We run warehouses where wooden pallets stand on open floor, and people still fetch them with hand trucks. We want a low, self-driving pallet robot that picks a pallet up by itself and carries it on its back.

1. **Pallets:** 1,000 wide x 1,200 mm long, open below, on three lengthwise runners, entered from the 1,000 mm end. The centre runner is up to 190 mm wide, with 700 mm clear between the outer two. Openings are 95 to 130 mm high.
2. **Load:** 1,000 kg with openings from 105 mm, and 800 kg from 95 mm. Its centre of gravity lies up to 600 mm above the pallet's underside and up to 100 mm off centre lengthwise.
3. **Pick-up:** straight from the floor, without stands, in under 50 seconds. Leave at least 150 mm between a standing pallet and the robot's body. In transit the pallet may not stick out beyond the robot.
4. **Size:** at most 1,550 x 1,250 mm, and 300 mm high to pass under our conveyors when empty. It must turn on the spot within 1.8 m.
5. **Mass:** at most 360 kg, for our service lift.
6. **Speed:** 1.2 m/s laden.
7. **Duty:** an 8-hour shift on one charge, then self-charging.
8. **Floor:** dry, indoors, level, with steps up to 10 mm.
9. **Safety:** people share the aisles. ISO 3691-4 applies, and staff must be able to push a dead robot away.
10. **Volume and cost:** 200 a year, mid-priced. Cost matters, but reliability comes first.
11. **Maker:** a sheet-metal and welding shop. It has no machine that takes a whole welded body, and any mould must pay for itself within a year.

The designer's answer:

## What the pallet allows

The centre runner leaves two lanes, each (700 − 190)/2 = 255 mm wide and as little as 95 mm high. Whatever lifts must fit there. Whatever drives, thinks and stores energy won't.

Two cases size the robot: 500 kg on each lifting point at a 105 mm opening, and a hard stop with the load 100 mm ahead of centre and 770 mm above the floor.

| Choice | Option | Verdict |
|---|---|---|
| Layout | Flat carrier that drives under the pallet | A 118 mm high battery and 150 mm wheels don't fit a 95 mm opening |
| | Truck with fixed forks | Its drive wheels sit behind 1,200 mm of fork, so it sweeps at least 2.4 m |
| | **Body with forks that reach out, lift, and let the body back under** | Chosen |
| Reach | One sliding stage | A 1,400 mm stroke plus guide overlap is longer than the deck |
| | **Two stages of 700 mm** | Chosen |
| Lift | Upright screws | 240 mm of stroke from a 90 mm fork needs several nested screws |
| | **Flat scissors** | Chosen |
| Grip | Sprung drive wheels | Two wheels at 1.9 kN push up 3.8 kN, but the empty robot weighs 3.1 kN |
| | **Wheel and castor on a rocker** | Chosen |

## An E-shaped body

Two arms and a centre prong carry the three runners, and a fork lies in each slot between them. The deck is 170 mm high. A raised fork stands at 330 mm and sinks 6 mm under load, so a pallet with 130 mm openings clears the deck by 330 − 6 − 130 − 170 = 24 mm. With 1,400 mm of reach, a standing pallet is 1,400 − 600 − 616 = 184 mm from the rear contact strip.

Forks and slides stay between 115 and 317 mm from the middle. That leaves 20 mm to the centre runner and 33 mm to the outer ones.

## Lifting from almost flat

Each fork has two scissors with 320 mm arms between a folded tray and a folded top. One ball screw pulls both feet. A flat scissor is weakest when shut, so the middle eye is cranked 12 mm off the arm's line. At a 105 mm opening the pull is 4,905/(0.152 + 0.075) = 21.6 kN; straight arms would need 32 kN.

The thrust bearing holds 47 kN, a static factor of 2.2. With the load 100 mm forward the heel scissor takes nearly all of it, and its 48 kN nut has the same factor.

The scissors' upper feet run in slots right under a pallet board. Stress at the slots' corners is estimated at 490 MPa, still to be tested, so those rails are of 450 HB wear plate.

An empty fork rolls on four sprung rollers. Under load it settles on a steel sole and never rolls, because the body moves instead.

## Doubling the stroke

A worm gearbox in the prong drives a rack on each slide bar through one cross shaft, which keeps the forks level with each other. Two 2 mm ropes round sheaves on each bar move the fork's carriage as far again. The front rope sets the fork's home position; the rear one pulls through a spring that takes up stretch.

A welded wall is no reference for rails, and the shop can't mill the body. Guide blocks and shaft bearings therefore sit on ground plates, shimmed and dowelled to the prong.

## Keeping the wheels loaded

Each rocker pivots 260 mm ahead of its drive wheel and 190 mm behind the front castor, so 190/450 = 42% of the pivot's load reaches the wheel. In a 1.5 m/s² stop the load tips the frame with 1,000 x 1.5 x (0.77 − 0.075) = 1,043 N m. Its own weight holds with 9,810 x (0.26 − 0.10) = 1,570 N m, and the frame adds to that.

| Axis | Needs | Has |
|---|---|---|
| Drive wheel, 750 W, 15:1 | Rolling: 1,320 x 9.81 x 0.03 x 0.075/2 = 15 N m. Stop: 1,320 x 1.5 x 0.075/2 = 74 N m | 33 N m rated, 90 peak |
| Fork travel, 400 W, 60:1 | Two forks with their slides, under 50 kg each: 100 x 9.81 x 0.05 = 49 N | 27 N m/0.03 m = 900 N at the racks, 450 N at the forks |
| Fork lift, 600 W, 20:1 | 21,600 x 0.005/(2π x 0.9) = 19 N m on the screw | Limited to 32 N m |

## Pieces for 200 robots a year

| Family | Material | Process and what it asks |
|---|---|---|
| Frame plates, rockers | S355, some S235 | Laser-cut and welded in a fixture; threads made before welding |
| Fork trays and tops | S355 | Laser-cut and folded; picked shims absorb the tray's width error |
| Scissor arms | S355 | Laser-cut, eyes reamed in a jig, welded in pairs to tubes |
| Guide plates, slide bars, carriages | S355 | Laser-cut, then ground on both faces |
| Crossheads, thrust blocks | C45 | Milled; bearing seats bored, pin seats reamed |
| Pins | 42CrMo4, some other steels | Turned; long ones ground centreless |
| Sheaves, wheel hubs | C45 | Turned |
| Covers | S235 | Laser-cut, most of them folded, powder coated |
| Side panels | DC01 | Laser-cut flat, powder coated |
| Corner housings, head shell, fork noses | ABS | Moulded with 0.75° draft; at this volume, tools included, housings and noses are estimated well below printing |
| Lenses | Resin | Printed |

Motors, gearboxes, ball screws, rails, castors, battery, scanners and controllers are bought.

## Seeing people, and moving cables

Four corner scanners look out through a groove 61 to 91 mm above the floor. Contact strips run along the front, the sides and the arms' rear ends. On each side two of them meet with 1 mm between them at the root and 3 mm at the face, as a leg could be caught in a wide gap. The prong's end has none, and a leg can be caught there, so it needs a strip too. How to wire that one has to be worked out: the battery leaves 3 mm on each side for a lead, and all 24 inputs of the safety controller are taken, so the strip must share one. Each fork nose is a sprung bumper with two switches. A second encoder on each wheel motor lets the safety controller check speed. A key switch, or 24 V at an outside socket if the battery is off, releases the brakes of a dead robot.

Power and signal looms run separately down each arm. Each fork is fed through an energy chain that lies on a shelf in its slot.

## Building and servicing

1. Weld and coat the frame.
2. Fit the guide plates, travel gearbox and cross shaft.
3. Build each fork on the bench, join it to its slide, and feed the rail in from the rear.
4. Lift the rockers in from below and pin them.
5. Fit electrics, housings and panels, lay the looms, then fit the head.
6. Connect the battery, prove the stop circuit, home the axes and close the deck.

Covers unscrew from above. A removable strap under each arm frees the rocker's spring.

## Check against the brief

- **Pallets:** met on a flat floor. The shut fork is 90 mm high. It runs in raised to 93 mm, so that its crossbars clear the slides by 5 mm. That leaves only 2 mm under the lowest opening, so entry at 95 mm with real boards and floors is to be tested.
- **Load:** lift and tipping met by calculation, as 800 kg at 95 mm needs a pull of 3,924/(0.120 + 0.075) = 20.1 kN, less than the 21.6 above; the structure is to be tested. Missed by the castors in a hard stop in reverse, as shown below.
- **Pick-up time:** forks out 4.7 s, lift 13.5, back under 4.7, lower 13.5, so about 36 s. Setting the forks on the floor first, and acceleration, add a few seconds. Met by calculation.
- **Gap to a standing pallet:** met, 184 mm.
- **Pallet within the robot:** met when centred; its end is then only 28 mm from the head, and the other 616 − 600 = 16 mm inside the rear strip. Whether each pick-up lands that exactly is to be tested.
- **Size:** met, 1,399 x 1,102 x 272.5 mm, turning in about 1.59 m.
- **Mass:** met, 320 kg.
- **Speed:** met by the drives. 200 rpm on a 150 mm wheel gives 1.57 m/s. Missed in any aisle where a dusty floor's longer stop has the laden speed cut below 1.2 m/s, as shown below. Can the buyer keep those floors clean?
- **Shift:** met by calculation, with 2,016 − 8 x 180 = 576 Wh in reserve; the average draw of 180 W is to be tested. With LiFePO4 cells the battery would hold 1,536 Wh and end the shift with 96 Wh, and the prong can't take a longer one. So it has denser NMC cells and is certified to IEC 62619. Its 112 cells of 18 Wh, in eight staggered rows, take about 320 x 155 x 70 mm of a 354 x 180 x 118 mm case; a maker must still confirm the size. Charging contacts are fitted; the dock isn't in the model yet, so self-charging is still to be shown.
- **Steps:** 10 mm tilts a rocker by less than 2° of its 3°. Small castors climbing it laden are to be tested. Not met from a standstill: a 75 mm wheel needs a push of 0.93 of its load to mount 10 mm, so the front pair needs 2 x 280 x 9.81 x 0.93 = 5.1 kN, against 2 x 90/0.075 = 2.4 kN from the drives. Empty, the drives may slip there instead. Can the buyer ramp the steps on all routes?
- **ISO 3691-4:** missed as long as a leg can be caught at the prong's end; the rest is to be tested.
- **Pushing by hand:** to be tested. Missed with a pallet raised on the forks, as the key and the socket free only the wheel brakes. A way to draw the forks in and lower them without power must be added, as a pallet that is only half over the deck would tip off it.
- **Cost:** not costed. Quotes are needed before release, also to show that each mould, the head shell's included, pays for itself within a year.
- **Reliability:** not shown. The life of ball screws, ropes and welds must be worked out for the buyer's number of picks a day.

I accept none of these weak spots:

- The laden prong is estimated to sag 6 mm at its end. That tilts the slides, whose carriages have flags only 1.5 mm under their switches. This gap must be worked out with the sag, and the prong stiffened, or switches of longer range set higher, if it closes.
- A front castor carries about 280 kg at rest and some 340 kg in a hard stop, against a 350 kg rating. With the load behind centre, a hard stop in reverse would put about 390 kg on a rear castor, so laden reversing needs a gentler stop. That would run on further towards people, so all four castors must be rated for at least 450 kg, as the 390 is an estimate. Such a castor has still to be found. If it is higher than 100 mm, the rockers, their springs and the rear seats must be worked out anew.
- That stop needs a grip of 990/1,900 = 0.52, and more with the load behind centre, which a dusty floor may not give. So the scanners' laden fields are set from the stop measured on the dustiest floor of each site, and speed is cut where they don't fit the aisle.

The model that follows has neither the prong's strip nor the stronger castors, nor a way to draw in and lower dead forks. It can't be released before all three and the prong's sag are settled, the laden stop is measured, the quotes are in, a maker has confirmed the battery and the buyer has answered about the ramps and the dusty floors.

design.py (build123d, millimetres) builds the pieces and their assembly, and ends with product, the parts list, where each made piece names the folder of its shop programs. Part 1 of 5:

FILE: design.py
"""Low-profile pallet robot for 1000 kg: an E-shaped body on two drive wheels, with two telescopic scissor forks."""
import math
from collections import defaultdict
from contextlib import contextmanager

from build123d import *


# ---- Body: x forward to the head, y to the left, z up from the floor
HALF_L, HALF_W, CORNER_R = 600, 534.5, 60
DECK, BELLY, HEIGHT = 170, 30, 272.5
SLOT_IN, SLOT_OUT, SLOT_END = 132, 317, 347
COVER_T, COVER_R, COVER_SKIRT_Z, PRONG_FACE_Z = 3, 3, 117, 88
SEAM, PLAY, DRAFT = 0.5, 0.2, 0.75
ARM_COVER_SCREWS = [(587, 331), (25, 331), (-533, 331), (370, 478), (-340, 478)]
PRONG_COVER_SCREWS = [(x, y) for x in (288, -125, -533) for y in (-112, 112)]
FRONT_COVER_SCREWS = [(x, y) for x in (370, 587) for y in (-220, 220)]
LIFTING_EYES = [(370, 332), (-340, 332)]
DECK_STRIP = [(-301, 510), (-267, 485), (331, 485), (354, 510)]
DISPLAY_AT, DISPLAY_WINDOW = (509, 222), (68, 108)
CAMERA_X, CARGO_WINDOW = 135, 34
EYE_X, EYE_Z, EYE_SCREWS = -568, 150, (18, 26)

# ---- Corner housings, side panels and contact strips
SKIN, SKIN_Z, PANEL_T, LAP = 3, 50.5, 1.5, 24
FRONT_SEAM, REAR_SEAM = 386, 360
GROOVE_Z = (61, 91)
GROOVE = [(310, HALF_W - PANEL_T), (515, 496), (561, 450), (574, SLOT_OUT)]
LIGHT_Z, LIGHT_H, LIGHT_R, LIGHT_Y, FRONT_LIGHT_X, REAR_LIGHT_X = 152, 13, 3, 401, 475, 458
POCKET, POCKET_DEPTH, SKIN_SCREW_Z, POCKET_OFFSET, PANEL_OFFSET = 22, 6, 152, 18, 13
END_POCKET, GROOVE_SCREW_X, GROOVE_SCREW_Z, LUG_Y = (356, 113), {1: (372, 400), -1: (385,)}, 76, 511  # two screws in a front groove, one in a rear one
STOP_X, STOP_Z, STOP_POCKET, BUTTON_HOLE = -431, 123, 40, 22.3  # IEC 60947-5-1 22 mm hole
SPEAKER_AT, SPEAKER_EAR = (181, 108), 31
SCANNER_AT, SCANNER_HOLES = (550, 485), [(0, 16), (0, -16)]
EDGE_W, EDGE_Z, EDGE_GAP, EDGE_START, EDGE_LEAD_X = 16.5, (33, 55), (330, 331), 330, 350
EDGE_RAIL_T, EDGE_RAIL_H, EDGE_RAIL_Z, EDGE_TAPER = 3, 16, 42, (1, 12)
PANEL_MID_X = (FRONT_SEAM - REAR_SEAM) / 2
END_GUARD, END_GUARD_SCREWS, BEAM_HOLE = (37, 80, 10), [(-558, 83), (-558, 98)], (12, 136)

# ---- Head
HEAD_TIP, HEAD_Z, HEAD_SHOULDER = 772.5, 228, (708, 181)
HEAD_BACK = [(670, 181), (645, 156), (645, 70), (628, 48)]
LIDAR_X, RING_D, RING_T, LID_D, LID_T = 708.5, 128, 6.5, 104, 2
POST_R, POST_ANGLES = 57, (45, 115, -115, -45)
POSTS = [(POST_R * math.cos(math.radians(a)), POST_R * math.sin(math.radians(a))) for a in POST_ANGLES]
HEAD_PLATE_SCREWS = [(621, 248), (621, -248), (610, 146), (610, -146)]
SHELL_BOSSES = [(x, side * y) for x, y in ((668, 150), (745, 80)) for side in (1, -1)]
LIDAR_HOLES = [(x, y) for x in (-27, 27) for y in (-27, 27)]
ANTENNA_AT = (700, 118)
CHIN_X, CHIN_Y, CHIN_Z, CHIN_T, CHIN_ANGLE = 766, 90, 100, 3, 37  # box under the head
CHIN_BUTTON_Y, CHIN_MID_Z, STEREO_SCREW_Y = 68, 138, 42
CHIN_STRIP_Z, CHIN_STRIP_Y, CHIN_LEAD_Y = 107, 300, -30
BREAKER_Y, BREAKER_BODY, BREAKER_EAR, KEY_SWITCH_Y, RESCUE_Y = 175, (64, 26, 45), 40, -175, -215  # on the chin's flanks

# ---- Welded frame
WALL, FLOOR_T, TOP_T, END_T, ROOF_T, BEAM_T = 6, 8, 8, 8, 4, 12
FLOOR_Z, TOP_Z, ROOF_Z = BELLY + FLOOR_T, DECK - COVER_T - TOP_T, 120
PRONG_Y, ARM_Y, SIDE_Y, END_X, END_Y = 99, 342, 525.5, 583, 440
PRONG_IN, ARM_IN, SIDE_IN = PRONG_Y - WALL, ARM_Y + WALL, SIDE_Y - WALL
OVER_GROOVE = GROOVE_Z[1] + 2 * SKIN
HATCH_R, NOTCH_R = 35, 15  # the prong's load reaches the arms round these corners: of the hatches over the tunnels, and of the arm walls' notches
GROMMET_D, GROMMET_Z, POWER_X, LOOM_X, DATA_X = 30, 140.5, 380, 420, (480, 530)
CHIN_GROMMETS = [(y, 120) for y in (-45, 0, 60)] + [(138, GROMMET_Z)]
CHAIN_WINDOW = ((-330, -240), (56, 125))
RIB_X, DECK_BAR_X, DECK_BAR_W = 228, (-500, -370, -240, -52, 38, 250), 50

# ---- Running gear
WHEEL_D, WHEEL_W, WHEEL_Y, TYRE_BORE, BAND_D = 150, 50, 380, 126, 132
AXLE_Z = WHEEL_D / 2
FRONT_CASTOR_X, REAR_CASTOR_X, CASTOR_Y = 450, -425, 420
CASTOR_H, CASTOR_D, CASTOR_TRAIL, CASTOR_WELL = 100, 75, 22, 142
CASTOR_HOLES = GEARBOX_HOLES = [(x, y) for x in (-36, 36) for y in (-36, 36)]
SEAT_T, SEAT_R, SEAT_L, SEAT_W = 8, 10, 132, 128
ROCKER_Y, ROCKER_T, PIVOT_X, ROCK = 408, 12, 260, 3
PIVOT_D, PIVOT_TUBE_D, KEEPER_X, KEEPER_PITCH = 20, 40, PIVOT_X + 19, 32
HUB_PCD, WHEEL_BOX, WHEEL_NECK = 45, 90, 60
BUFFER_X, BUFFER_H, BUFFER_GAP, SPRING_Y = 340, 25, 4.5, 445
BUFFER_Y = ROCKER_Y + ROCKER_T / 2
HORN_X, HORN_FOOT_X, HORN_GAP = (357, 365), 373, 6.5  # with the robot off the floor, a horn on the rocker meets the top frame at 3.6 degrees
CASTOR_PLATE_T, KEEPER_T, PIVOT_TUBE_BORE = 10, 3, 22
ROCKER_SPRING, NOSE_SPRING = (5, 30, 8, 86), (0.8, 11, 8, 40)  # wire, outside, coils, free length
ROLLER_SPRING, ROPE_SPRING = (1.6, 11, 18, 67), (1.8, 10, 13, 44.7)  # likewise
ENCODER_D, ENCODER_L, ENCODER_SCREWS, STUB_D, STUB_L = 36, 22, [(-23, 0), (23, 0)], 6, 14  # a second encoder, on the wheel motor's rear shaft end
STRAP_SCREWS = [(BUFFER_X, 378), (BUFFER_X, 484)]

# ---- Forks: heights hold with the fork on the floor; stowed, it hangs STOW higher
FORK_Y, FORK_W, FORK_H, STOW, LIFT = (SLOT_IN + SLOT_OUT) / 2, 165, 90, 30, 240
FORK_TIP, FORK_HEEL, FORK_T, FORK_R, SKIRT, TIP_L, TIP_R = -570, 330, 4, 4, 20, 20, 12
TIP_LUG_X, TIP_LUG_L, TIP_LUG_HOLES = -257, 44, [(x, y) for x in (-15, 15) for y in (-42, 42)]
HEEL_LUG_X, HEEL_LUG_L, HEEL_LUG_HOLES = 241, 44, [(0, -11), (0, 11)]
HEEL_PAD_X, HEEL_PAD = FORK_HEEL - 8, (18, 40, 8)  # it passes the deck's edge by 9, and by 6 with the carriage on its stop screw
LUG_W, LUG_T, REST_L, REST_GAP, REST_T = 180, 6, 50, 171, 8
SIDE_SKIRT = 14.5  # shut, it clears the rope and its sheave by 3
TRAY_W, TRAY_T, TRAY_R, TRAY_Z, TRAY_TOP, TRAY_X = 106, 5, 5, 8, 57, (-537, 470)
TRAY_OUT, TRAY_IN, TRAY_FLOOR = TRAY_W / 2, TRAY_W / 2 - TRAY_T, TRAY_Z + TRAY_T
# The rollers are sprung and carry only the empty fork. From 70 kg on, the tray stands on its sole, so that no roller ever bears over 26 kg.
ROLLER_D, ROLLER_W, ROLLER_X, ROLLER_Y, STUD_D = 60, 12, (283, -236), 58.5, 8
HEEL_PLATE_T, SOLE_W, SOLE_X = 2, 74, (-490, 250)
SINK = TRAY_Z - HEEL_PLATE_T
LEVER, LEVER_Y, LEVER_Z, LEVER_T, LEVER_EYE, LEVER_BUSH = 38, 54, 27, 3, 18, (12, 10)  # a roller lies midway between its arm's pivot and its spring
SWING = math.degrees(math.asin((ROLLER_D / 2 + SINK - LEVER_Z) / math.hypot(LEVER, ROLLER_D / 2 - LEVER_Z)) - math.atan2(ROLLER_D / 2 - LEVER_Z, LEVER))
TAB_L, TAB_Z, TAB_END, TAB_HOLE, PERCH_Y, PERCH_Z, PERCH_T = 14, 12, 71.5, 7, 65.5, (66, 74), 10  # the spring's seats on the arm and on the tray
# The folded tray may come out 94 to 98 wide inside. The arms are 92 wide, and picked shims on both sides of each shoe make up the rest.
SIDE_SHIM = 1.5
ARM_L, ARM_T, INNER_ARM_Y, OUTER_ARM_Y = 320, 8, 29.5, 38
SCREW_Z, TOP_PIVOT_Z, SCISSOR_X = 40, 73, (200, -152)
KNEE = 12  # the middle eye stands this far above the line of an arm's end eyes, which keeps the shut scissor off its dead centre
LEAN = 2 * KNEE / ARM_L  # so the top rises on a straight line that leans toward the heel
RISES = (TOP_PIVOT_Z - SCREW_Z, TOP_PIVOT_Z - SCREW_Z + LIFT)  # shut and open
FOOT_SPANS, TOP_SPANS = ([math.sqrt(ARM_L**2 - rise**2) + way * LEAN * rise for rise in RISES] for way in (-1, 1))
TOP_SHIFT, STROKE = LEAN * RISES[0], LIFT * math.hypot(1, LEAN)
SHOE_L, SHOE_R, WASHER_T = 25, 2, 2.5  # a slide shoe bears 11 MPa at most; ISO 7089 M12
EYE_D, PIN_D, AXLE_D, TRACK_D, BOSS_L, TRUNNION_SEAT = 18, 16, 12, 18, 12, 15
TRUNNION_GRIP, CLIP_Y = 14, TRAY_OUT + WASHER_T + SIDE_SHIM + 0.3
TIE_D, TIE_BORE = 18, 13
RUN, PRESS, LIGHT_PRESS, TRACK_W = 0.05, 0.04, 0.03, TRACK_D + 0.3
FOOT_TRACK_END, TOP_TRACK_END = (2, 4.5), (5.5, 8)  # room beyond the shoe, and corner radius
CROSSHEAD, NUT_PCD, LEAD = (58, 46, 36), 51, 5  # DIN 69051 ball nut 25 x 5
TIMING_SHIM = (SCISSOR_X[0] - SCISSOR_X[1]) % LEAD  # under the heel nut's flange, it sets the two nuts a whole number of leads apart
THRUST_X, THRUST_L, THRUST_FOOT, PLATE_T, PLANET_L = 216, 36, 44, 15, 85
THRUST_BOLTS, THRUST_DOWEL, THRUST_SHIM = [(227, 30), (227, 47)], (243, 40), 1
PULL_DOWEL_D = 10.01  # ISO 8735 10 m6: tight in the tray's wall, snug in the thrust block
PULL_DOWEL_SEAT = PULL_DOWEL_D - PRESS
PLATE_HOLES, PLANET_PCD = [(y, z) for y in (-40, 40) for z in (-11, 20)], 52
PLANET_X = THRUST_X + THRUST_L + PLATE_T
LIFT_MOTOR_X = PLANET_X + PLANET_L
NOSE_STROKE, NOSE_PROUD, TIP_EYE_Z = 18, 20, 48  # pressed right in, the nose still leads the steel tip by 2
BULKHEAD_T, NOSE_BUSH_L, NOSE_PIN_D, NOSE_PINS, NOSE_BOSS = 10, 36, 8, [(39, 30), (-39, 30)], 13
NOSE_X, BULKHEAD_X, NOSE_BUSH_D, NOSE_BORE = FORK_TIP - NOSE_PROUD, TRAY_X[0] - BULKHEAD_T, NOSE_PIN_D + 3, NOSE_PIN_D + 0.03
NOSE_L, NOSE_SPRING_L, NOSE_COLLAR_X = BULKHEAD_X - NOSE_X - NOSE_STROKE, BULKHEAD_X - NOSE_X - NOSE_BOSS, BULKHEAD_X + NOSE_BUSH_L
TIP_SWITCH_X = NOSE_COLLAR_X + 2  # a switch sees its pin's collar until the nose has gone in 2
NOSE_LEAD, NOSE_LEAD_D = (24, 22), 12
LIMIT_Y, LIMIT_SCREW_X, LIMIT_X = -35, -10, [SCISSOR_X[0] - span for span in FOOT_SPANS]

# ---- Two-stage fork slides
STAGE, OVERRUN = 700, 3
GUIDE_Z, GUIDE_H, GUIDE_L, GUIDE_W, RAIL_W, RAIL_H, RAIL_SEAT, RAIL_PITCH = 48, 24, 57, 34, 15, 12.5, 5.3, 60  # EG15 guide
GUIDE_HOLES = [(x, z) for x in (-13, 13) for z in (-13, 13)]
BODY_GUIDE_X, FORK_GUIDE_X = (-166.5, -440), (386, 464)
GROUND_FROM, GROUND_T, GUIDE_SHIM, DOWEL_D, DOWEL_FIT = 8, 7.5, 0.5, 6, 6.02  # all that carries a rail or a block is ground on both faces
GUIDE_Y, GUIDE_PLATE_X, GUIDE_PLATE_Z, GUIDE_EAR = PRONG_Y + GUIDE_SHIM + GROUND_T, -490, (28, 82), 32
GUIDE_PLATE_SCREWS, GUIDE_PLATE_DOWELS = [(-476, 72), (-404, 48), (-202, 72), (-126, 48)], [(-135, 72), (-404, 72)]
DOWEL_SLOT = (12, 6.03)  # the wall has a round hole for the dowel under the shaft's bearing, and this slot for the other
BLOCK_DOWELS = [(x, GUIDE_Z + (GUIDE_W + DOWEL_D) / 2) for x in BODY_GUIDE_X]  # blocks and rails are pushed up against these, and then tightened
RAIL_DOWELS = [(x, GUIDE_Z + (RAIL_W + DOWEL_D) / 2) for x in (-300, 280)]
BAR_T, BAR_X, BAR_Z = GROUND_T, (-480, 578), (32, 78)
BAR_Y = GUIDE_Y + GUIDE_H
CARRIAGE_Y, CARRIAGE_T, CARRIAGE_Z = BAR_Y + BAR_T + GUIDE_H, GROUND_T, (20, 84)
BODY_RAIL, FORK_RAIL, RACK_X = (-478, 562), (-345, 495), (-152, 578)
MODULE, TEETH, PINION_X, PINION_W, PINION_Y = 1.5, 40, -135, 12, 112
GUARD_W, GUARD_Z = 80, 86
RACK_W, RACK_H, RACK_Z, RACK_SCREW_Z, RACK_PITCH = 16, 15, 68, 73, 175
PINION_Z = RACK_Z + RACK_H - MODULE + MODULE * TEETH / 2
WORM_DROP, WORM_W, WORM_NECK, WORM_FOOT, WORM_FEET = 40, 78, 75, 71.5, [(x, y) for x in (-35, 35) for y in (-30, 30)]
SHAFT_D, JOURNAL_D, SHAFT_NOSE, CARTRIDGE_D, CARTRIDGE_PCD, CARTRIDGE_Y = 18, 15, 2.5, 38, 49, GUIDE_Y + 4
SHAFT_FLOAT, TORQUE_BUSH_D = 0.5, 16  # each outer ring can slide this far before it meets its lip
SHAFT_SHOULDER = CARTRIDGE_Y - 11 - SHAFT_FLOAT
PINION_KEYWAY = (5 + RUN, JOURNAL_D / 2 + 2.3)  # DIN 6885 for a 15 shaft: width, and depth from the axis
# Two pre-stretched 7x19 ropes a fork, over sheaves of 22 rope diameters. The front one draws the fork home and sets its place, so that
# stretch only moves the heel away from the deck; the rear one draws it out, through a spring that keeps 110 N in both.
SHEAVE_X, SHEAVE_Z, SHEAVE_D, SHEAVE_RIM, SHEAVE_W, ROPE_D, ROPE_Y = (540, -385), 49, 44, 47, 8, 2, 145
ROPE_GROOVE, ROPE_PIN_D, ROPE_PIN_R, ROPE_PIN_ANGLE = 2.2, 3, 25.5, 50  # two pins stand 0.5 off each sheave's rim and keep the rope in
ROPE_PINS = [(x + way * ROPE_PIN_R * math.cos(math.radians(a)), SHEAVE_Z + ROPE_PIN_R * math.sin(math.radians(a)))
             for a in (-ROPE_PIN_ANGLE, ROPE_PIN_ANGLE) for x, way in zip(SHEAVE_X, (1, -1))]
BODY_ANCHOR_X, BODY_ANCHOR_L, BODY_ANCHOR_SCREWS, ROPE_SLOT = -230, 44, [(-28, 80), (28, 80)], (2.5, 4)
FORK_ANCHOR_X, FORK_ANCHOR_L, FORK_ANCHOR_SCREWS, ANCHOR_Z, ANCHOR_T, ANCHOR_EAR, SPRING_EAR = 420, 84, (-26, 0, 26), 71.5, 12, 10, 5
TERMINAL_L, SWAGE_L, TAKE_UP, ROPE_SPRING_L, ROPE_GIVE, NUT_H = 60, 14, 7, 37.5, 5.5, 4.7
ROPE_GUARD_X, ROPE_GUARD_L, ROPE_GUARD_Y, ROPE_GUARD_T, ROPE_GUARD_SCREWS = 80, 984, (128, 151), 3, [(x, 80) for x in (-450, -150, 150, 450)]
CARRIAGE_STOPS = [(x + way * (GUIDE_L / 2 + OVERRUN + 6.5), GUIDE_Z + 13) for x, way in ((FORK_GUIDE_X[1], 1), (FORK_GUIDE_X[0] - STAGE, -1))]  # heads of M8 screws
FLAG_X, FLAG_L, FLAG_Z, SWITCH_GAP, CARRIAGE_SWITCH_L = 440, 10, 90, 1.5, 40  # a tooth on the carriage, which a switch in the roof sees within 5 of home
STOP_SCREW_AT = (BODY_RAIL[1] + 6.5, GUIDE_Z + 11)  # the head of an M8 screw; without it the fork draws right out
HEEL_PIN_X, HEEL_PIN_Z, HEEL_SHIM, HEEL_PLAY, CROSS_PIN_D = (344, 506), 42, 1.5, 0.4, 4
HEEL_BLOCK_T, HEEL_BLOCK_Z, HEEL_COLLAR_D, DIP = 15, (18, 53), 18, 4
HEEL_GRIP = HEEL_SHIM + CARRIAGE_T + HEEL_PLAY + WASHER_T
CROSS_PIN_AT = HEEL_BLOCK_T - 2 + TRAY_T + HEEL_GRIP + CROSS_PIN_D / 2
SWITCH_X, SWITCH_Z = (570, -112), 73
# The energy chain stands upright beside the fork's rollers. Its lower run lies on a shelf, and its upper run, 700 at most, carries itself.
CHAIN_R, CHAIN_Y, CHAIN_SIZE, CHAIN_X, BRACKET_L, BRACKET_T = 25, 307.5, (19, 18), (-165, 545), 24, 4
SHELF_X, SHELF_Y, SHELF_Z, SHELF_T, SHELF_LIP = (-260, CHAIN_X[1]), 298, 24, 3, 46
CHAIN_Z = SHELF_Z + CHAIN_SIZE[0] / 2 + CHAIN_R
TOW_Z, TOW_T, TOW_SCREW_Z = CHAIN_Z + CHAIN_R - CHAIN_SIZE[0] / 2, 4, 54
BRACKET_HOLES = (6, 18)

# ---- Cased electric units: place, size, and the screws of their feet
UNITS = {
    "Battery": ((-389, 0), (354, 180, 118), [(x, y) for x in (-185, 185) for y in (-60, 60)]),
    "Wheel driver": ((-295, 407), (100, 90, 36), [(0, -51), (0, 51)]),
    "Contactor": ((215, -40), (56, 50, 50), [(0, -31), (0, 31)]),
    "Fuse block": ((305, 0), (56, 130, 36), [(0, -71), (0, 71)]),
    "Converter": ((392, 0), (52, 110, 30), [(0, -61), (0, 61)]),
    "Computer": ((505, -268), (106, 100, 34), [(-59, 0), (59, 0)]),
    "Safety controller": ((668, 60), (50, 96, 24), [(0, -54), (0, 54)]),
    "Display": (DISPLAY_AT, (84, 124, 42), [(0, -68), (0, 68)]),
}
FOOT_T = 2
BOARD_AT, BOARD_SIZE, BOARD_T, BOARD_LIFT = (495, 0), (120, 160), 1.6, 10
BOARD_HOLES = [(x, y) for x in (-54, 54) for y in (-74, 0, 74)]
CODE_CAMERA_HOLES, CARGO_HOLES = [(0, -26), (0, 26)], [(0, -24), (0, 24)]
CHARGE_Z, CHARGE_SCREW_Y = 76, 52

# ---- Standard parts: thread pitch, clearance hole, and head sizes by thread
PITCH = {3: 0.5, 4: 0.7, 5: 0.8, 6: 1, 8: 1.25, 10: 1.5}
CLEAR = {3: 3.4, 4: 4.5, 5: 5.5, 6: 6.6, 8: 9, 10: 11}
CAP_HEAD = {3: 5.5, 4: 7, 5: 8.5, 6: 10, 8: 13, 10: 16}
SUNK_HEAD = 2.24
E_CLIP = {6: (12, 0.7), 9: (18.5, 1.1), 12: (23, 1.3)}
COLLAR = {8: (16, 8, 4), 16: (28, 12, 6)}  # DIN 705 A, by bore: outside, width, set screw
KEY_SEAT = {5: (3, 2.3), 6: (3.5, 2.8)}  # DIN 6885, by width: depth in the shaft and in the hub
SERVO = {60: (50, 70, 14, 5), 80: (70, 90, 19, 6)}  # frame: pilot, bolt circle, shaft, screw
WHEEL_MOTOR_L, LIFT_MOTOR_L, TRAVEL_MOTOR_L = 155, 165, 135
WHEEL_MOTOR_BOX, DRIVE_BOX = ((30, 54), (-20, 20), (10, 36)), ((-46, 46), (8, 38), (8, 33))

X, Y, Z = Vector(1, 0, 0), Vector(0, 1, 0), Vector(0, 0, 1)
CUT, KEEP = Mode.SUBTRACT, Mode.INTERSECT
SIDES = {"left": 1, "right": -1}
STANDING = (Align.CENTER, Align.CENTER, Align.MIN)


# ---------------------------------------------------------------- features
def at(origin, z=Z, x=None):
    return Location(Plane(origin=origin, z_dir=z, x_dir=x if x is not None else (Y if abs(Vector(z).X) > 0.9 else X)))


def both(points):
    return [(x, side * y) for x, y in points for side in (1, -1)]


def around(centre, points):
    return [(centre[0] + x, centre[1] + y) for x, y in points]


def about(middle, length):
    return middle - length / 2, middle + length / 2


def circle_of(pcd, count=4, start=45):
    turns = [math.radians(start + 360 * k / count) for k in range(count)]
    return [(pcd / 2 * math.cos(a), pcd / 2 * math.sin(a)) for a in turns]


def spaced(span, pitch):
    count = int((span[1] - span[0] - 20) // pitch) + 1
    return [sum(span) / 2 + pitch * (k - (count - 1) / 2) for k in range(count)]


def feet(*names):
    return [p for name in names for p in around(UNITS[name][0], UNITS[name][2])]


def panel(xs, ys, mode=Mode.ADD, r=0):
    """A rectangle of the sketch, from edge to edge."""
    size = abs(xs[1] - xs[0]), abs(ys[1] - ys[0])
    with Locations((sum(xs) / 2, sum(ys) / 2)):
        RectangleRounded(*size, r, mode=mode) if r else Rectangle(*size, mode=mode)


def outline(points, mode=Mode.ADD):
    area = sum(a[0] * b[1] - a[1] * b[0] for a, b in zip(points, [*points[1:], points[0]]))
    Polygon(*(points if area > 0 else points[::-1]), align=None, mode=mode)


def holes(d, points, mode=CUT):
    with Locations(*points):
        Circle(d / 2, mode=mode)


def slot(a, b, width, mode=CUT):
    with Locations(((a[0] + b[0]) / 2, (a[1] + b[1]) / 2)):
        SlotCenterToCenter(math.dist(a, b), width, math.degrees(math.atan2(b[1] - a[1], b[0] - a[0])), mode=mode)


def block(xs, ys, zs, mode=Mode.ADD):
    with Locations((sum(xs) / 2, sum(ys) / 2, sum(zs) / 2)):
        Box(abs(xs[1] - xs[0]), abs(ys[1] - ys[0]), abs(zs[1] - zs[0]), mode=mode)


def rods(d, starts, way, length, mode=Mode.ADD):
    with Locations(*[at(p, way) for p in starts]):
        Cylinder(d / 2, length, align=STANDING, mode=mode)


def bores(d, starts, way, length):
    rods(d, starts, way, length, CUT)


def tapped(size, starts, way, depth):
    """Blind threads, drilled three pitches deeper."""
    core, drilled = size - PITCH[size], depth + 3 * PITCH[size]
    bores(size, starts, way, depth)
    bores(core, starts, way, drilled)
    with Locations(*[at(Vector(p) + way * drilled, way) for p in starts]):
        Cone(core / 2, 0, 0.3 * core, align=STANDING, mode=CUT)


def countersunk(size, starts, way, depth):
    """Seats for ISO 10642 screws."""
    head, hole = SUNK_HEAD * size / 2, CLEAR[size] / 2
    bores(2 * hole, starts, way, depth)
    with Locations(*[at(p, way) for p in starts]):
        Cone(head, hole, head - hole, align=STANDING, mode=CUT)


def level(points, z):
    return [(x, y, z) for x, y in points]


def turned(steps, bore=0, edge=0.5):
    """A round body along z from (diameter, length) steps; bore is a diameter or such steps. Its ends have lead-in chamfers."""
    def flank(rows, lead):
        points, z = [], 0
        for d, length in rows:
            points += [(d / 2, z), (d / 2, z + length)]
            z += length
        if not lead:
            return points
        first, last = points[0][0], points[-1][0]
        return [(first + lead, 0), (first, abs(lead)), *points[1:-1], (last, z - abs(lead)), (last + lead, z)]

    inside = bore if isinstance(bore, list) else [(bore, sum(length for _, length in steps))]
    with BuildSketch(Plane.XZ) as section:
        outline(flank(steps, -edge) + flank(inside, edge if bore else 0)[::-1])
    revolve(section.sketch, Axis.Z)


def clip_end(d, groove):
    """Steps of a shaft's end that takes a DIN 6799 clip."""
    return [(groove, E_CLIP[groove][1] + 0.05), (d, 2)]


def channel(width, back, lip, t, r):
    """Sketch of a bent U: the outside of its back at one height, the ends of its legs at another."""
    way = math.copysign(1, lip - back)
    far = lip + way * 3 * (r + t)
    panel(about(0, width), (back, far), r=r + t)
    panel(about(0, width - 2 * t), (back + way * t, far - way * t), CUT, r)
    panel(about(0, width), (lip, far), CUT)


def plan(inset=0, mode=Mode.ADD):
    """The body's outline from above."""
    RectangleRounded(2 * (HALF_L - inset), 2 * (HALF_W - inset), CORNER_R - inset, mode=mode)


def head_plan(back, inset=0):
    """The head's round nose, closed by the corners behind its left shoulder."""
    left = [HEAD_SHOULDER, *back]
    with BuildSketch() as head:
        with BuildLine():
            Polyline(*left, *[(x, -y) for x, y in left[::-1]])
            ThreePointArc((HEAD_SHOULDER[0], -HEAD_SHOULDER[1]), (HEAD_TIP, 0), HEAD_SHOULDER)
        make_face()
        if inset:
            offset(amount=-inset, kind=Kind.INTERSECTION)
    return head.sketch


def plain(steps, bore=0, edge=0.5):
    with BuildPart() as piece:
        turned(steps, bore, edge)
    return piece.part


# ---------------------------------------------------------------- frame
def make_prong_floor():
    with BuildPart() as floor:
        with BuildSketch():
            panel((-END_X, END_X), (-PRONG_IN, PRONG_IN))
            holes(TORQUE_BUSH_D, around((PINION_X, 0), WORM_FEET))
            holes(36, [(CAMERA_X, 0)])
            holes(6, feet("Battery"))
            holes(4, feet("Contactor", "Fuse block", "Converter"))
            holes(3, around(BOARD_AT, BOARD_HOLES))
            holes(6, both(around((BODY_ANCHOR_X, 0), BODY_ANCHOR_SCREWS)))
            holes(4, both(around((ROPE_GUARD_X, 0), ROPE_GUARD_SCREWS)))
        extrude(amount=FLOOR_T)
        countersunk(4, around((CAMERA_X, 0), CODE_CAMERA_HOLES), Z, FLOOR_T)
    return floor.part


def make_arm_floor():
    with BuildPart() as floor:
        with BuildSketch():
            plan(EDGE_RAIL_T)
            panel((-HALF_L, HALF_L), (ARM_Y, HALF_W), KEEP)
            panel((-242, PIVOT_X + 30), (ARM_IN, SIDE_IN), CUT, 6)
            panel((0, FRONT_CASTOR_X), (394, 466), CUT)
            holes(CASTOR_WELL, [(FRONT_CASTOR_X, CASTOR_Y), (REAR_CASTOR_X, CASTOR_Y)])
            holes(64, [(end * SCANNER_AT[0], SCANNER_AT[1]) for end in (1, -1)])
            holes(8, STRAP_SCREWS)
            holes(4, feet("Wheel driver"))
        extrude(amount=FLOOR_T)
    return floor.part


def make_prong_wall():
    with BuildPart() as wall:
        with BuildSketch():
            panel((-END_X, END_X), (BELLY, TOP_Z))
            panel(about(SLOT_END + BEAM_T / 2, BEAM_T + PLAY), (ROOF_Z - ROOF_T, TOP_Z), CUT)
            holes(6, GUIDE_PLATE_SCREWS)
            holes(5, END_GUARD_SCREWS)
            holes(DOWEL_FIT, GUIDE_PLATE_DOWELS[:1])  # hole and slot are finished in the flat plate, and pin both walls to the welding fixture
            with Locations(GUIDE_PLATE_DOWELS[1]):
                SlotOverall(*DOWEL_SLOT, mode=CUT)
            holes(28, [(PINION_X, PINION_Z)])
            holes(10, [STOP_SCREW_AT])  # for the driver
            holes(GROMMET_D, [(x, GROMMET_Z) for x in (POWER_X, LOOM_X, *DATA_X)])
            holes(8, [(x, SWITCH_Z) for x in SWITCH_X])  # M8x1, IEC 60947-5-2
        extrude(amount=WALL)
    return wall.part


def make_arm_wall():
    with BuildPart() as wall:
        with BuildSketch():
            panel((-END_X, END_X), (FLOOR_Z, TOP_Z))
            for end in (1, -1):
                panel((end * 560, end * HALF_L), (SKIN_Z, OVER_GROOVE), CUT, NOTCH_R)
            panel(*CHAIN_WINDOW, CUT, 12)
            holes(PIVOT_D, [(PIVOT_X, AXLE_Z)])
            holes(64, [(PINION_X, PINION_Z)])  # way in for the cross shaft and its screws
            holes(8, [(EYE_X, EYE_Z - 2)])
            holes(3, [(EYE_X + x, EYE_Z) for x in EYE_SCREWS])
            holes(GROMMET_D, [(x, GROMMET_Z) for x in (POWER_X, LOOM_X)])
        extrude(amount=WALL)
    return wall.part


def make_side_wall():
    with BuildPart() as wall:
        with BuildSketch():
            panel((-330, 330), (FLOOR_Z, TOP_Z))
            panel((-400, 440), (OVER_GROOVE, TOP_Z))
            holes(PIVOT_D, [(PIVOT_X, AXLE_Z)])
            holes(5, [(KEEPER_X, z) for z in about(AXLE_Z, KEEPER_PITCH)])
            holes(64, [(PINION_X, PINION_Z)])
            holes(44, [SPEAKER_AT])
            holes(4, around(SPEAKER_AT, [(-SPEAKER_EAR, 0), (SPEAKER_EAR, 0)]))
            holes(5, [(end * (seam + x), SKIN_SCREW_Z) for end, seam in ((1, FRONT_SEAM), (-1, REAR_SEAM)) for x in (POCKET_OFFSET, -PANEL_OFFSET)])
            holes(5, [(PANEL_MID_X, SKIN_SCREW_Z)])
        extrude(amount=WALL)
    return wall.part


def make_arm_rib():
    with BuildPart() as rib:  # closes the arm's section beside the rocker's pivot
        with BuildSketch():
            panel((ARM_IN, SIDE_IN), (FLOOR_Z, TOP_Z))
            panel(about(BUFFER_Y, ROCKER_T + 12), (0, 138), CUT, 5)
            panel((464, HALF_W), (96, DECK), CUT, 8)  # way for the looms
        extrude(amount=WALL)
    return rib.part


def make_guard_cheek():
    with BuildPart() as cheek:  # with the cover's apron, two of them shut a pinion in
        with BuildSketch():
            panel((PRONG_Y, SLOT_IN - COVER_T - COVER_R - SEAM), (GUARD_Z, TOP_Z))
        extrude(amount=ROOF_T)
    return cheek.part


def make_deck_bar():
    with BuildPart() as bar:  # carries the pallet's middle runner
        with BuildSketch():
            RectangleRounded(DECK_BAR_W, 2 * (PRONG_Y - SEAM), 2)
        extrude(amount=TOP_T)
    return bar.part


def make_cross_beam():
    with BuildPart() as beam:
        with BuildSketch():
            panel((-ARM_Y, ARM_Y), (ROOF_Z - ROOF_T, TOP_Z))
            holes(BEAM_HOLE[0], [(side * FORK_Y, BEAM_HOLE[1]) for side in (1, -1)])
        extrude(amount=BEAM_T)
    return beam.part


def make_front_plate():
    with BuildPart() as plate:
        with BuildSketch():
            panel(about(0, 2 * (SLOT_OUT - SKIN)), (BELLY, TOP_Z))
            panel((-END_Y, END_Y), (OVER_GROOVE, TOP_Z))
            holes(5, [(side * y, z) for y, z in (END_POCKET, (CHARGE_SCREW_Y, CHARGE_Z)) for side in (1, -1)])
            holes(GROMMET_D, CHIN_GROMMETS)
            slot((-12, CHARGE_Z), (12, CHARGE_Z), 22)
        extrude(amount=END_T)
    return plate.part


def make_prong_end():
    with BuildPart() as plate:
        with BuildSketch():
            panel(about(0, 2 * (PRONG_Y + END_GUARD[2])), (BELLY, TOP_Z), r=2)
        extrude(amount=END_T)
    return plate.part


def make_end_guard():
    length, height, thick = END_GUARD
    with BuildPart() as guard:  # shields the guide plate's end
        with BuildSketch():
            panel((WALL - END_X, length - END_X), (BELLY, BELLY + height), r=2)
            holes(CLEAR[5], END_GUARD_SCREWS)
        extrude(amount=thick)
    return guard.part


def make_arm_end():
    with BuildPart() as plate:
        with BuildSketch():
            panel((ARM_Y, END_Y), (OVER_GROOVE, TOP_Z))
            holes(5, [END_POCKET])
        extrude(amount=END_T)
    return plate.part


def make_tunnel_roof():
    with BuildPart() as roof:
        with BuildSketch():
            panel((SLOT_END + BEAM_T, END_X), (PRONG_Y, ARM_Y))
            holes(4, [(x, abs(y)) for x, y in feet("Display", "Computer")])
            holes(8, [(FLAG_X, CARRIAGE_Y + CARRIAGE_T / 2)])  # M8x1, IEC 60947-5-2
        extrude(amount=ROOF_T)
    return roof.part


def make_top_frame():
    ledge = COVER_T + COVER_R + SEAM
    with BuildPart() as frame:
        with BuildSketch():
            plan(HALF_W - SIDE_Y)
            add(head_plan([(HALF_L, SLOT_OUT - 1), (END_X, SLOT_OUT - 1)], 2))
            outline(chin_corners())
            for xs in ((-END_X, CAMERA_X - 28), (CAMERA_X + 28, 340), (362, 578)):
                panel(xs, about(0, 2 * PRONG_IN - 2), CUT, 8)
            panel((622, 730), (-135, 135), CUT, 20)
            panel(about(CAMERA_X, CARGO_WINDOW), about(0, CARGO_WINDOW), CUT, 3)
            for side in (1, -1):
                panel((-HALF_L, SLOT_END), (side * (SLOT_IN - ledge), side * (SLOT_OUT + ledge)), CUT)
                panel((378, 574), (side * 120, side * 324), CUT, HATCH_R)
                panel(about(0, 120), about(side * WHEEL_Y, WHEEL_W + 14), CUT, 8)
                for x in DECK_BAR_X:  # the deck bars bear on the prong's walls
                    panel(about(x, DECK_BAR_W + 2), (0, side * (PRONG_Y + SEAM)), CUT, 1)
                for xs in ((-570, -500), (-472, -378), (-350, -110), (130, RIB_X - 6), (PIVOT_X - 10, BUFFER_X - 20), (POWER_X + 12, 515)):
                    panel(xs, (side * ARM_IN, side * (468 if xs[0] > -500 else 450)), CUT, 8)
            holes(4, both(ARM_COVER_SCREWS) + PRONG_COVER_SCREWS + FRONT_COVER_SCREWS + HEAD_PLATE_SCREWS)
            holes(8, both(LIFTING_EYES))
            holes(6, both([(BUFFER_X, BUFFER_Y)]))
        extrude(amount=TOP_T)
        scanners = [p for end in (1, -1) for p in both(around((end * SCANNER_AT[0], SCANNER_AT[1]), SCANNER_HOLES))]
        countersunk(4, level(scanners + around((CAMERA_X, 0), CARGO_HOLES), TOP_T), -Z, TOP_T)
    return frame.part


def make_castor_seat():
    with BuildPart() as seat:
        with BuildSketch(Plane.XZ):
            channel(SEAT_L, 0, TOP_Z - CASTOR_H, SEAT_T, SEAT_R)
        extrude(amount=SEAT_W / 2, both=True)
        bores(8, around((0, CASTOR_Y - ARM_IN - SEAT_W / 2), CASTOR_HOLES), Z, SEAT_T)
    return seat.part


def fork_rest(wall):
    with BuildPart() as rest:
        with BuildSketch() as shape:
            panel(about(0, REST_L), (0, abs(wall - FORK_Y) - REST_GAP / 2))
            fillet(shape.vertices().group_by(Axis.Y)[-1], 4)
        extrude(amount=REST_T)
    return rest.part


def make_prong_rest():
    return fork_rest(PRONG_Y)


def make_fork_rest():
    return fork_rest(ARM_Y)


def angle_section(corner, ends, t):
    """Sketch of a bent L, from its outer corner to the ends of its legs; the inside radius is one thickness."""
    with Locations((ends[0], 0)):
        channel(2 * abs(ends[0] - corner[0]), corner[1], ends[1], t, t)
    panel((corner[0], ends[0]), (corner[1], ends[1]), KEEP)


def make_chain_shelf():
    half, middle = (SHELF_X[1] - SHELF_X[0]) / 2, sum(SHELF_X) / 2
    with BuildPart() as shelf:  # tapped at both ends, to serve on either side
        with BuildSketch(Plane.YZ) as section:
            angle_section((ARM_Y, SHELF_Z - SHELF_T), (SHELF_Y, SHELF_LIP), SHELF_T)
        extrude(section.sketch, half, both=True)
        chamfer(shelf.edges().filter_by(Axis.Z).group_by(Axis.Y)[0], 8)
        bores(4, [(end * (CHAIN_X[0] - x - middle), CHAIN_Y, SHELF_Z) for x in BRACKET_HOLES for end in (1, -1)], -Z, SHELF_T)
    return shelf.part


def make_housing_lug():
    with BuildPart() as lug:
        with BuildSketch() as shape:
            panel(about(0, 20), (FLOOR_Z, GROOVE_SCREW_Z + 10))
            fillet(shape.vertices().group_by(Axis.Y)[-1], 4)
            holes(5, [(0, GROOVE_SCREW_Z)])
        extrude(amount=WALL)
    return lug.part


def chin_corners(inset=0):
    """Outline of the box under the head, from the front plate forward."""
    turn = math.radians(CHIN_ANGLE)
    x, y = CHIN_X - inset, CHIN_Y - inset * math.tan(turn / 2)
    root = END_X + END_T + (CHIN_T - inset) * math.cos(turn)
    left = [(root, y + (x - root) / math.tan(turn)), (x, y)]
    return left + [(x, -y) for x, y in left[::-1]]


def chin_flank(y, z=CHIN_MID_Z):
    """A place on the outside of one of the chin's slanted faces."""
    turn = math.radians(math.copysign(CHIN_ANGLE, y))
    out = Vector(math.cos(turn), math.sin(turn))
    return at((CHIN_X - (abs(y) - CHIN_Y) * math.tan(abs(turn)), y, z), out, Z.cross(out))


def make_chin_skirt():
    with BuildPart() as skirt:
        with BuildSketch(Plane.XY.offset(CHIN_Z)):
            with BuildLine():
                outer = FilletPolyline(*chin_corners(), radius=2 * CHIN_T)
                inner = FilletPolyline(*chin_corners(CHIN_T), radius=CHIN_T)
                for end in (0, 1):
                    Line(outer @ end, inner @ end)
            make_face()
        extrude(amount=TOP_Z - CHIN_Z, dir=Z)
        bores(BUTTON_HOLE, [(CHIN_X, side * CHIN_BUTTON_Y, CHIN_MID_Z) for side in (1, -1)], -X, CHIN_T)
        bores(CLEAR[4], [(CHIN_X, side * STEREO_SCREW_Y, CHIN_MID_Z) for side in (1, -1)], -X, CHIN_T)
        with BuildSketch(Plane.YZ.offset(CHIN_X)):
            slot((-26, CHIN_MID_Z), (26, CHIN_MID_Z), 18, Mode.ADD)
        extrude(amount=-CHIN_T, mode=CUT)
        bores(7, [(CHIN_X, CHIN_LEAD_Y, CHIN_STRIP_Z)], -X, CHIN_T)
        with BuildSketch(Plane(chin_flank(BREAKER_Y))):
            RectangleRounded(BREAKER_BODY[0] + 3, BREAKER_BODY[1] + 4, 5)
            holes(4, [(end * BREAKER_EAR, 0) for end in (1, -1)], Mode.ADD)
        extrude(amount=-CHIN_T, mode=CUT)
        for d, seat in ((BUTTON_HOLE, chin_flank(KEY_SWITCH_Y)), (8.3, chin_flank(RESCUE_Y))):
            bores(d, [seat.position], -Plane(seat).z_dir, CHIN_T)
    return skirt.part


def make_chin_floor():
    corners = chin_corners()
    with BuildPart() as floor:
        with BuildSketch():
            outline([(END_X + END_T, corners[0][1]), *corners, (END_X + END_T, corners[-1][1])])
            holes(4, feet("Safety controller"))
        extrude(amount=ROOF_T)
    return floor.part


def make_edge_rail():
    x, y = HALF_L - EDGE_RAIL_T / 2, HALF_W - EDGE_RAIL_T / 2
    with BuildPart() as rail:
        with BuildLine() as path:
            FilletPolyline((-x, EDGE_START), (-x, y), (x, y), (x, SEAM), radius=CORNER_R - EDGE_RAIL_T / 2)
        with BuildSketch(Plane((-x, EDGE_START, 0), X, -Y)):
            Rectangle(EDGE_RAIL_T, EDGE_RAIL_H)
        sweep(path=path.wire())
        bores(7, [(end * EDGE_LEAD_X, HALF_W, 0) for end in (1, -1)], -Y, EDGE_RAIL_T)
    return rail.part


# ---------------------------------------------------------------- covers, housings and head
def arm_cover(side):
    with BuildPart() as cover:
        with BuildSketch(Plane.XY.offset(DECK - COVER_T)):
            plan()
            panel((-HALF_L, HALF_L), (SLOT_OUT, HALF_W), KEEP)
            panel((-HALF_L, SLOT_END + COVER_T), (SLOT_OUT, SLOT_OUT + COVER_R + COVER_T), CUT)
            for xs in ((-HALF_L, SKIN + SEAM - HALF_L), (SLOT_END - SEAM, SLOT_END + COVER_T)):  # bend reliefs
                panel(xs, (SLOT_OUT, SLOT_OUT + COVER_R + 1.5 * COVER_T), CUT)
            outline(DECK_STRIP, CUT)
            holes(11, LIFTING_EYES)
        extrude(amount=COVER_T)
        with BuildSketch(Plane.YZ.offset(SKIN + SEAM - HALF_L)):
            with Locations((SLOT_OUT + 20, 0)):
                channel(40, DECK, COVER_SKIRT_Z, COVER_T, COVER_R)
            panel((SLOT_OUT, SLOT_OUT + COVER_R + COVER_T), (0, DECK), KEEP)
        extrude(amount=SLOT_END + HALF_L - SKIN - 2 * SEAM)
        block(about(EYE_X, 30), (SLOT_OUT, SLOT_OUT + COVER_T), about(EYE_Z, 16), CUT)
        countersunk(4, level(ARM_COVER_SCREWS, DECK), -Z, COVER_T)
        if side < 0:
            mirror(about=Plane.XZ, mode=Mode.REPLACE)
    return cover.part


def make_left_cover():
    return arm_cover(1)


def make_right_cover():
    return arm_cover(-1)


def make_prong_cover():
    bend = COVER_R + COVER_T
    with BuildPart() as cover:
        with BuildSketch(Plane.YZ.offset(bend - HALF_L)):
            channel(2 * SLOT_IN, DECK, COVER_SKIRT_Z, COVER_T, COVER_R)
        extrude(amount=SLOT_END - SEAM + HALF_L - bend)
        with BuildSketch(Plane.XZ):  # the end face folds down between the two skirts
            with Locations((bend - HALF_L, DECK - bend)):
                Circle(bend)
                Circle(COVER_R, mode=CUT)
            panel((-HALF_L, bend - HALF_L), (DECK - bend, DECK), KEEP)
        extrude(amount=SLOT_IN - bend - 1, both=True)
        with BuildSketch(Plane.YZ.offset(-HALF_L)):
            edge = [(SLOT_IN - bend - 1, DECK - bend), (SLOT_IN - bend - 1, DECK - bend - 1), (SLOT_IN, DECK - bend - 1), (SLOT_IN, COVER_SKIRT_Z), (124, 108), (124, PRONG_FACE_Z)]
            outline(edge + [(-y, z) for y, z in edge[::-1]])
        extrude(amount=COVER_T)
        for side in (1, -1):  # aprons over the pinions
            block(about(PINION_X, GUARD_W + 2 * ROOF_T), (side * (SLOT_IN - COVER_T), side * SLOT_IN), (GUARD_Z, COVER_SKIRT_Z))
        block(about(CAMERA_X, CARGO_WINDOW), about(0, CARGO_WINDOW), (TOP_Z, DECK), CUT)
        countersunk(4, level(PRONG_COVER_SCREWS, DECK), -Z, COVER_T)
    return cover.part


def make_front_cover():
    with BuildPart() as cover:
        with BuildSketch():
            panel((SLOT_END, HALF_L), about(0, 2 * (SLOT_OUT - SEAM)), r=1)
            panel(*map(about, DISPLAY_AT, DISPLAY_WINDOW), CUT, 2)
        extrude(amount=COVER_T)
        countersunk(4, level(FRONT_COVER_SCREWS, COVER_T), -Z, COVER_T)
    return cover.part


def make_head_plate():
    with BuildPart() as plate:
        with BuildSketch():
            add(head_plan([(HALF_L + SEAM, SLOT_OUT)]))
            holes(36, [(LIDAR_X, 0)])
            holes(14, both([ANTENNA_AT]))
        extrude(amount=COVER_T)
        countersunk(4, level(HEAD_PLATE_SCREWS, COVER_T), -Z, COVER_T)
        countersunk(4, SHELL_BOSSES + around((LIDAR_X, 0), LIDAR_HOLES), Z, COVER_T)
    return plate.part


def make_deck_strip():
    with BuildPart() as strip:
        with BuildSketch():
            outline(DECK_STRIP)
            offset(amount=-SEAM, kind=Kind.INTERSECTION)
        extrude(amount=COVER_T)
    return strip.part


def make_plain_panel():
    with BuildPart() as sheet:
        with BuildSketch():
            panel((SEAM - REAR_SEAM, FRONT_SEAM - SEAM), (SKIN_Z, DECK - COVER_T - SEAM), r=1)
            for end, seam in ((1, FRONT_SEAM), (-1, REAR_SEAM)):
                panel((end * GROOVE[0][0], end * seam), GROOVE_Z, CUT)
                holes(CLEAR[5], [(end * (seam - PANEL_OFFSET), SKIN_SCREW_Z)])
            holes(CLEAR[5], [(PANEL_MID_X, SKIN_SCREW_Z)])
        extrude(amount=PANEL_T)
    return sheet.part


def make_side_panel():
    blank = make_plain_panel()
    with BuildPart() as sheet:
        add(blank)
        with BuildSketch():
            holes(2.5, around(SPEAKER_AT, [(0, 0)] + [p for ring in (1, 2, 3) for p in circle_of(14 * ring, 6 * ring, 0)]), Mode.ADD)
        extrude(amount=PANEL_T, mode=CUT)
    return sheet.part


def light_band(start, inset, depth, grow=0):
    """Plan of a band that runs round a corner."""
    with BuildSketch() as band:
        plan(inset)
        plan(inset + depth, CUT)
        x, y = start - 1.5 * grow, LIGHT_Y - 1.5 * grow
        outline([(x - 20, HALF_W - 20), (x + 100, HALF_W + 100), (HALF_L + 100, y + 100), (HALF_L - 20, y - 20)], KEEP)
    return band.sketch

def light_corners(start, grow=0):
    """A prism along the corner's diagonal that rounds both ends of a light's band."""
    a, b = Vector(start - 1.5 * grow, HALF_W), Vector(HALF_L, LIGHT_Y - 1.5 * grow)
    across = Vector(1, -1).normalized()
    with BuildPart() as prism:
        with BuildSketch(Plane((a + b) / 2, across, (1, 1, 0))):
            RectangleRounded((b - a).dot(across) - PLAY, LIGHT_H + 2 * grow + PLAY, LIGHT_R + grow)
        extrude(amount=100, both=True)
    return prism.part


def layer(low, high, draft=DRAFT):
    """A slab between two heights that thins inward from the side and from the end; with a negative draft it thickens."""
    lean = math.tan(math.radians(draft))
    with BuildPart() as slab:
        for plane, face, mode in ((Plane.XZ, HALF_L, Mode.ADD), (Plane.YZ, HALF_W, Mode.ADD if draft > 0 else KEEP)):
            with BuildSketch(plane):
                outline([(face - depth, z + way * lean * depth) for z, way, depths in ((low, 1, (-20, 320)), (high, -1, (320, -20))) for depth in depths])
            extrude(amount=HALF_L + 20, both=True, mode=mode)
    return slab.part


def pad(point, way, size, depth, square=True):
    """A drafted boss or pocket."""
    with BuildPart() as solid:
        with BuildSketch(Plane(at(point, way))):
            RectangleRounded(size, size, 2) if square else Circle(size / 2)
        extrude(amount=depth, taper=DRAFT)
    return solid.part


def housing_seats(end):
    """Sunk seats: the middle on the outer face, the way in, the size, the depth and the hole."""
    seam = FRONT_SEAM if end > 0 else REAR_SEAM
    return [(Vector(seam + POCKET_OFFSET, HALF_W, SKIN_SCREW_Z), -Y, POCKET, POCKET_DEPTH, CLEAR[5]), (Vector(HALF_L, *END_POCKET), -X, POCKET, POCKET_DEPTH, CLEAR[5]),
            *[(Vector(x, HALF_W - SKIN, GROOVE_SCREW_Z), -Y, 16, HALF_W - LUG_Y - 2 * SKIN, CLEAR[5]) for x in GROOVE_SCREW_X[end]],
            *[(Vector(-STOP_X, HALF_W, STOP_Z), -Y, STOP_POCKET, POCKET_DEPTH, BUTTON_HOLE)] * (end < 0)]


def scanner_groove(wall=0):
    back = [(x, y - wall) for x, y in GROOVE[:2]] + [(x - wall, y) for x, y in GROOVE[2:]]
    with BuildPart() as groove:
        with BuildSketch():
            outline(back + [(HALF_L + 5, SLOT_OUT), (HALF_L + 5, HALF_W + 5), (GROOVE[0][0], HALF_W + 5)])
        extrude(amount=DECK)
        add(layer(GROOVE_Z[0] - wall, GROOVE_Z[1] + wall), mode=KEEP)
    return groove.part


def scanner_well():
    with BuildPart() as well:
        with BuildSketch():
            plan(7.5)
            panel((GROOVE[1][0] - 1, HALF_L), (GROOVE[2][1] - 1, HALF_W), KEEP)
        extrude(amount=OVER_GROOVE, taper=DRAFT)
    return well.part


def corner_housing(end, side):
    """A moulded shell round one corner, with the scanner's groove, the light's window and sunk seats for its screws."""
    seam, light = (FRONT_SEAM, FRONT_LIGHT_X) if end > 0 else (REAR_SEAM, REAR_LIGHT_X)
    lap_y = HALF_W - PANEL_T
    with BuildPart() as housing:
        with BuildSketch():
            plan()
            panel((0, seam), (lap_y, HALF_W), CUT)
        extrude(amount=DECK)
        add(scanner_groove(SKIN), mode=KEEP)
        with BuildSketch():
            plan()
            plan(SKIN, CUT)
            panel((seam, HALF_L), (SLOT_OUT, HALF_W), KEEP)
            panel((seam - LAP, seam + SKIN), (lap_y - SKIN, lap_y))  # lap behind the side panel
        extrude(amount=DECK)
        add(layer(SKIN_Z, DECK - COVER_T - SEAM), mode=KEEP)
        for point, way, size, depth, _ in housing_seats(end):
            add(pad(point, way, size + 2 * SKIN, depth + SKIN))
        add(pad((seam - PANEL_OFFSET, lap_y, SKIN_SCREW_Z), -Y, 12, lap_y - SIDE_Y, False))
        bores(CLEAR[5], [(seam - PANEL_OFFSET, SIDE_Y, SKIN_SCREW_Z)], Y, lap_y - SIDE_Y)
        add(scanner_groove(), mode=CUT)
        add(scanner_well(), mode=CUT)
        for point, way, size, depth, hole in housing_seats(end):
            add(pad(point, way, size, depth), mode=CUT)
            bores(hole, [point], way, depth + SKIN)
        window, rebate = (extrude(light_band(light, inset, depth, grow), DECK, mode=Mode.PRIVATE) & layer(*about(LIGHT_Z, LIGHT_H + 2 * grow), -DRAFT)
                          for inset, depth, grow in ((-1, SKIN + 2, 0.3), (SKIN, 10, 2.5)))
        add(window & Pos(0, 0, LIGHT_Z) * light_corners(light, 0.3), mode=CUT)
        add(rebate, mode=CUT)
        if end < 0:  # the energy chain runs out past it
            block((seam, HALF_L), (0, SLOT_OUT + COVER_T), (0, COVER_SKIRT_Z), CUT)
        for flip, plane in ((end, Plane.YZ), (side, Plane.XZ)):
            if flip < 0:
                mirror(about=plane, mode=Mode.REPLACE)
    return housing.part


def make_front_left_housing():
    return corner_housing(1, 1)


def make_front_right_housing():
    return corner_housing(1, -1)


def make_rear_left_housing():
    return corner_housing(-1, 1)


def make_rear_right_housing():
    return corner_housing(-1, -1)


def lens(start):
    with BuildPart() as piece:
        extrude(light_band(start, 0, SKIN), LIGHT_H / 2, both=True)
        add(light_corners(start), mode=KEEP)
        extrude(light_band(start, SKIN, 1.5, 2), LIGHT_H / 2 + 2, both=True)
    return piece.part


def make_front_lens():
    return lens(FRONT_LIGHT_X)


def make_rear_lens():
    return lens(REAR_LIGHT_X)


def make_light_strip():
    with BuildPart() as strip:
        extrude(light_band(FRONT_LIGHT_X, SKIN + 1.5, 3), 5, both=True)
    return strip.part


def contact_strip(*corners, radius=CORNER_R):
    heading = (Vector(corners[1]) - Vector(corners[0])).normalized()
    with BuildPart() as strip:
        with BuildLine() as path:
            FilletPolyline(*corners, radius=radius)
        with BuildSketch(Plane(corners[0], Z.cross(heading), heading)) as section:
            panel((0, EDGE_W), about(0, EDGE_Z[1] - EDGE_Z[0]))
            fillet(section.vertices().group_by(Axis.X)[-1], 9)
        sweep(path=path.wire())
        with BuildSketch():  # the ends lean back a little where two strips meet on each side
            (length, depth), face = EDGE_TAPER, HALF_W + EDGE_W
            for side in (1, -1):
                outline([(EDGE_GAP[0] - 2 * length, side * (face + depth)), *[(x, side * (face - depth)) for x in EDGE_GAP], (EDGE_GAP[1] + 2 * length, side * (face + depth))])
        extrude(amount=EDGE_Z[1], both=True, mode=CUT)
    return strip.part


def make_side_strip():
    return contact_strip((-HALF_L, EDGE_START), (-HALF_L, HALF_W), (EDGE_GAP[0], HALF_W))


def make_front_strip():
    return contact_strip((EDGE_GAP[1], HALF_W), (HALF_L, HALF_W), (HALF_L, -HALF_W), (EDGE_GAP[1], -HALF_W))


def make_chin_strip():  # it leads the head by 10
    left, right = (chin_flank(side * CHIN_STRIP_Y, 0).position for side in (1, -1))
    return contact_strip(left, (CHIN_X, CHIN_Y), (CHIN_X, -CHIN_Y), right, radius=2 * CHIN_T)


def make_head_shell():
    height, posts, guard = HEAD_Z - DECK, around((LIDAR_X, 0), POSTS), HEIGHT - RING_T - HEAD_Z
    with BuildPart() as shell:
        extrude(head_plan(HEAD_BACK), height, dir=Z, taper=DRAFT)
        chamfer(shell.edges().group_by(Axis.Z)[-1], 1.5)
        extrude(head_plan(HEAD_BACK, SKIN), height - SKIN, dir=Z, taper=DRAFT, mode=CUT)
        with BuildSketch(Plane.XY.offset(height)):  # the posts, and the shield behind the lidar, carry the ring
            holes(RING_D - 4, [(LIDAR_X, 0)], Mode.ADD)
            holes(RING_D - 11, [(LIDAR_X, 0)])
            panel((HALF_L, LIDAR_X), (-32, 32), KEEP)
            holes(10, posts, Mode.ADD)
        extrude(amount=guard, taper=DRAFT)
        with BuildSketch(Plane.XY.offset(height - SKIN)):
            holes(11, SHELL_BOSSES, Mode.ADD)
        extrude(amount=SKIN - height, taper=DRAFT)
        for d, seat, points, way, length in ((5, 7, level(SHELL_BOSSES, 0), Z, height - SKIN), (4, 7, level(posts, height + guard), -Z, guard)):
            bores(d, points, way, seat)
            add([pad(point, way, d - 0.4, length, False) for point in points], mode=CUT)
        bores(66, [(LIDAR_X, 0, height)], -Z, SKIN)
    return shell.part


def make_guard_ring():
    with BuildPart() as ring:
        turned([(RING_D, RING_T)], [(LID_D - 8, RING_T - LID_T), (LID_D, LID_T)], 0)
        chamfer(ring.edges().filter_by(GeomType.CIRCLE).group_by(Axis.Z)[-1].sort_by(SortBy.RADIUS)[-1], 2)
        countersunk(3, level(POSTS, RING_T), -Z, RING_T)
    return ring.part


def make_guard_lid():
    return plain([(LID_D - 0.4, LID_T)], edge=0)


# ---------------------------------------------------------------- running gear
def make_rocker_plate():
    low, high = BELLY + BUFFER_H + BUFFER_GAP, TOP_Z - BUFFER_H - BUFFER_GAP
    with BuildPart() as plate:
        with BuildSketch() as shape:
            outline([(-48, AXLE_Z - 48), (48, AXLE_Z - 48), (100, 44), (PIVOT_X + 30, 44), (BUFFER_X - 20, low), (355, low), (378, 88), (378, CASTOR_H + 10),
                     (470, CASTOR_H + 10), (470, CASTOR_H + 14), (385, high), (HORN_FOOT_X, high), *[(x, TOP_Z - HORN_GAP) for x in HORN_X[::-1]], (HORN_X[0], high), (-48, high)])
            fillet(shape.vertices().group_by(Axis.X)[0], 8)
            holes(70 + PLAY, [(0, AXLE_Z)])
            holes(PIVOT_TUBE_D + PLAY, [(PIVOT_X, AXLE_Z)])
            holes(CLEAR[8], around((0, AXLE_Z), GEARBOX_HOLES))
        extrude(amount=ROCKER_T)
    return plate.part
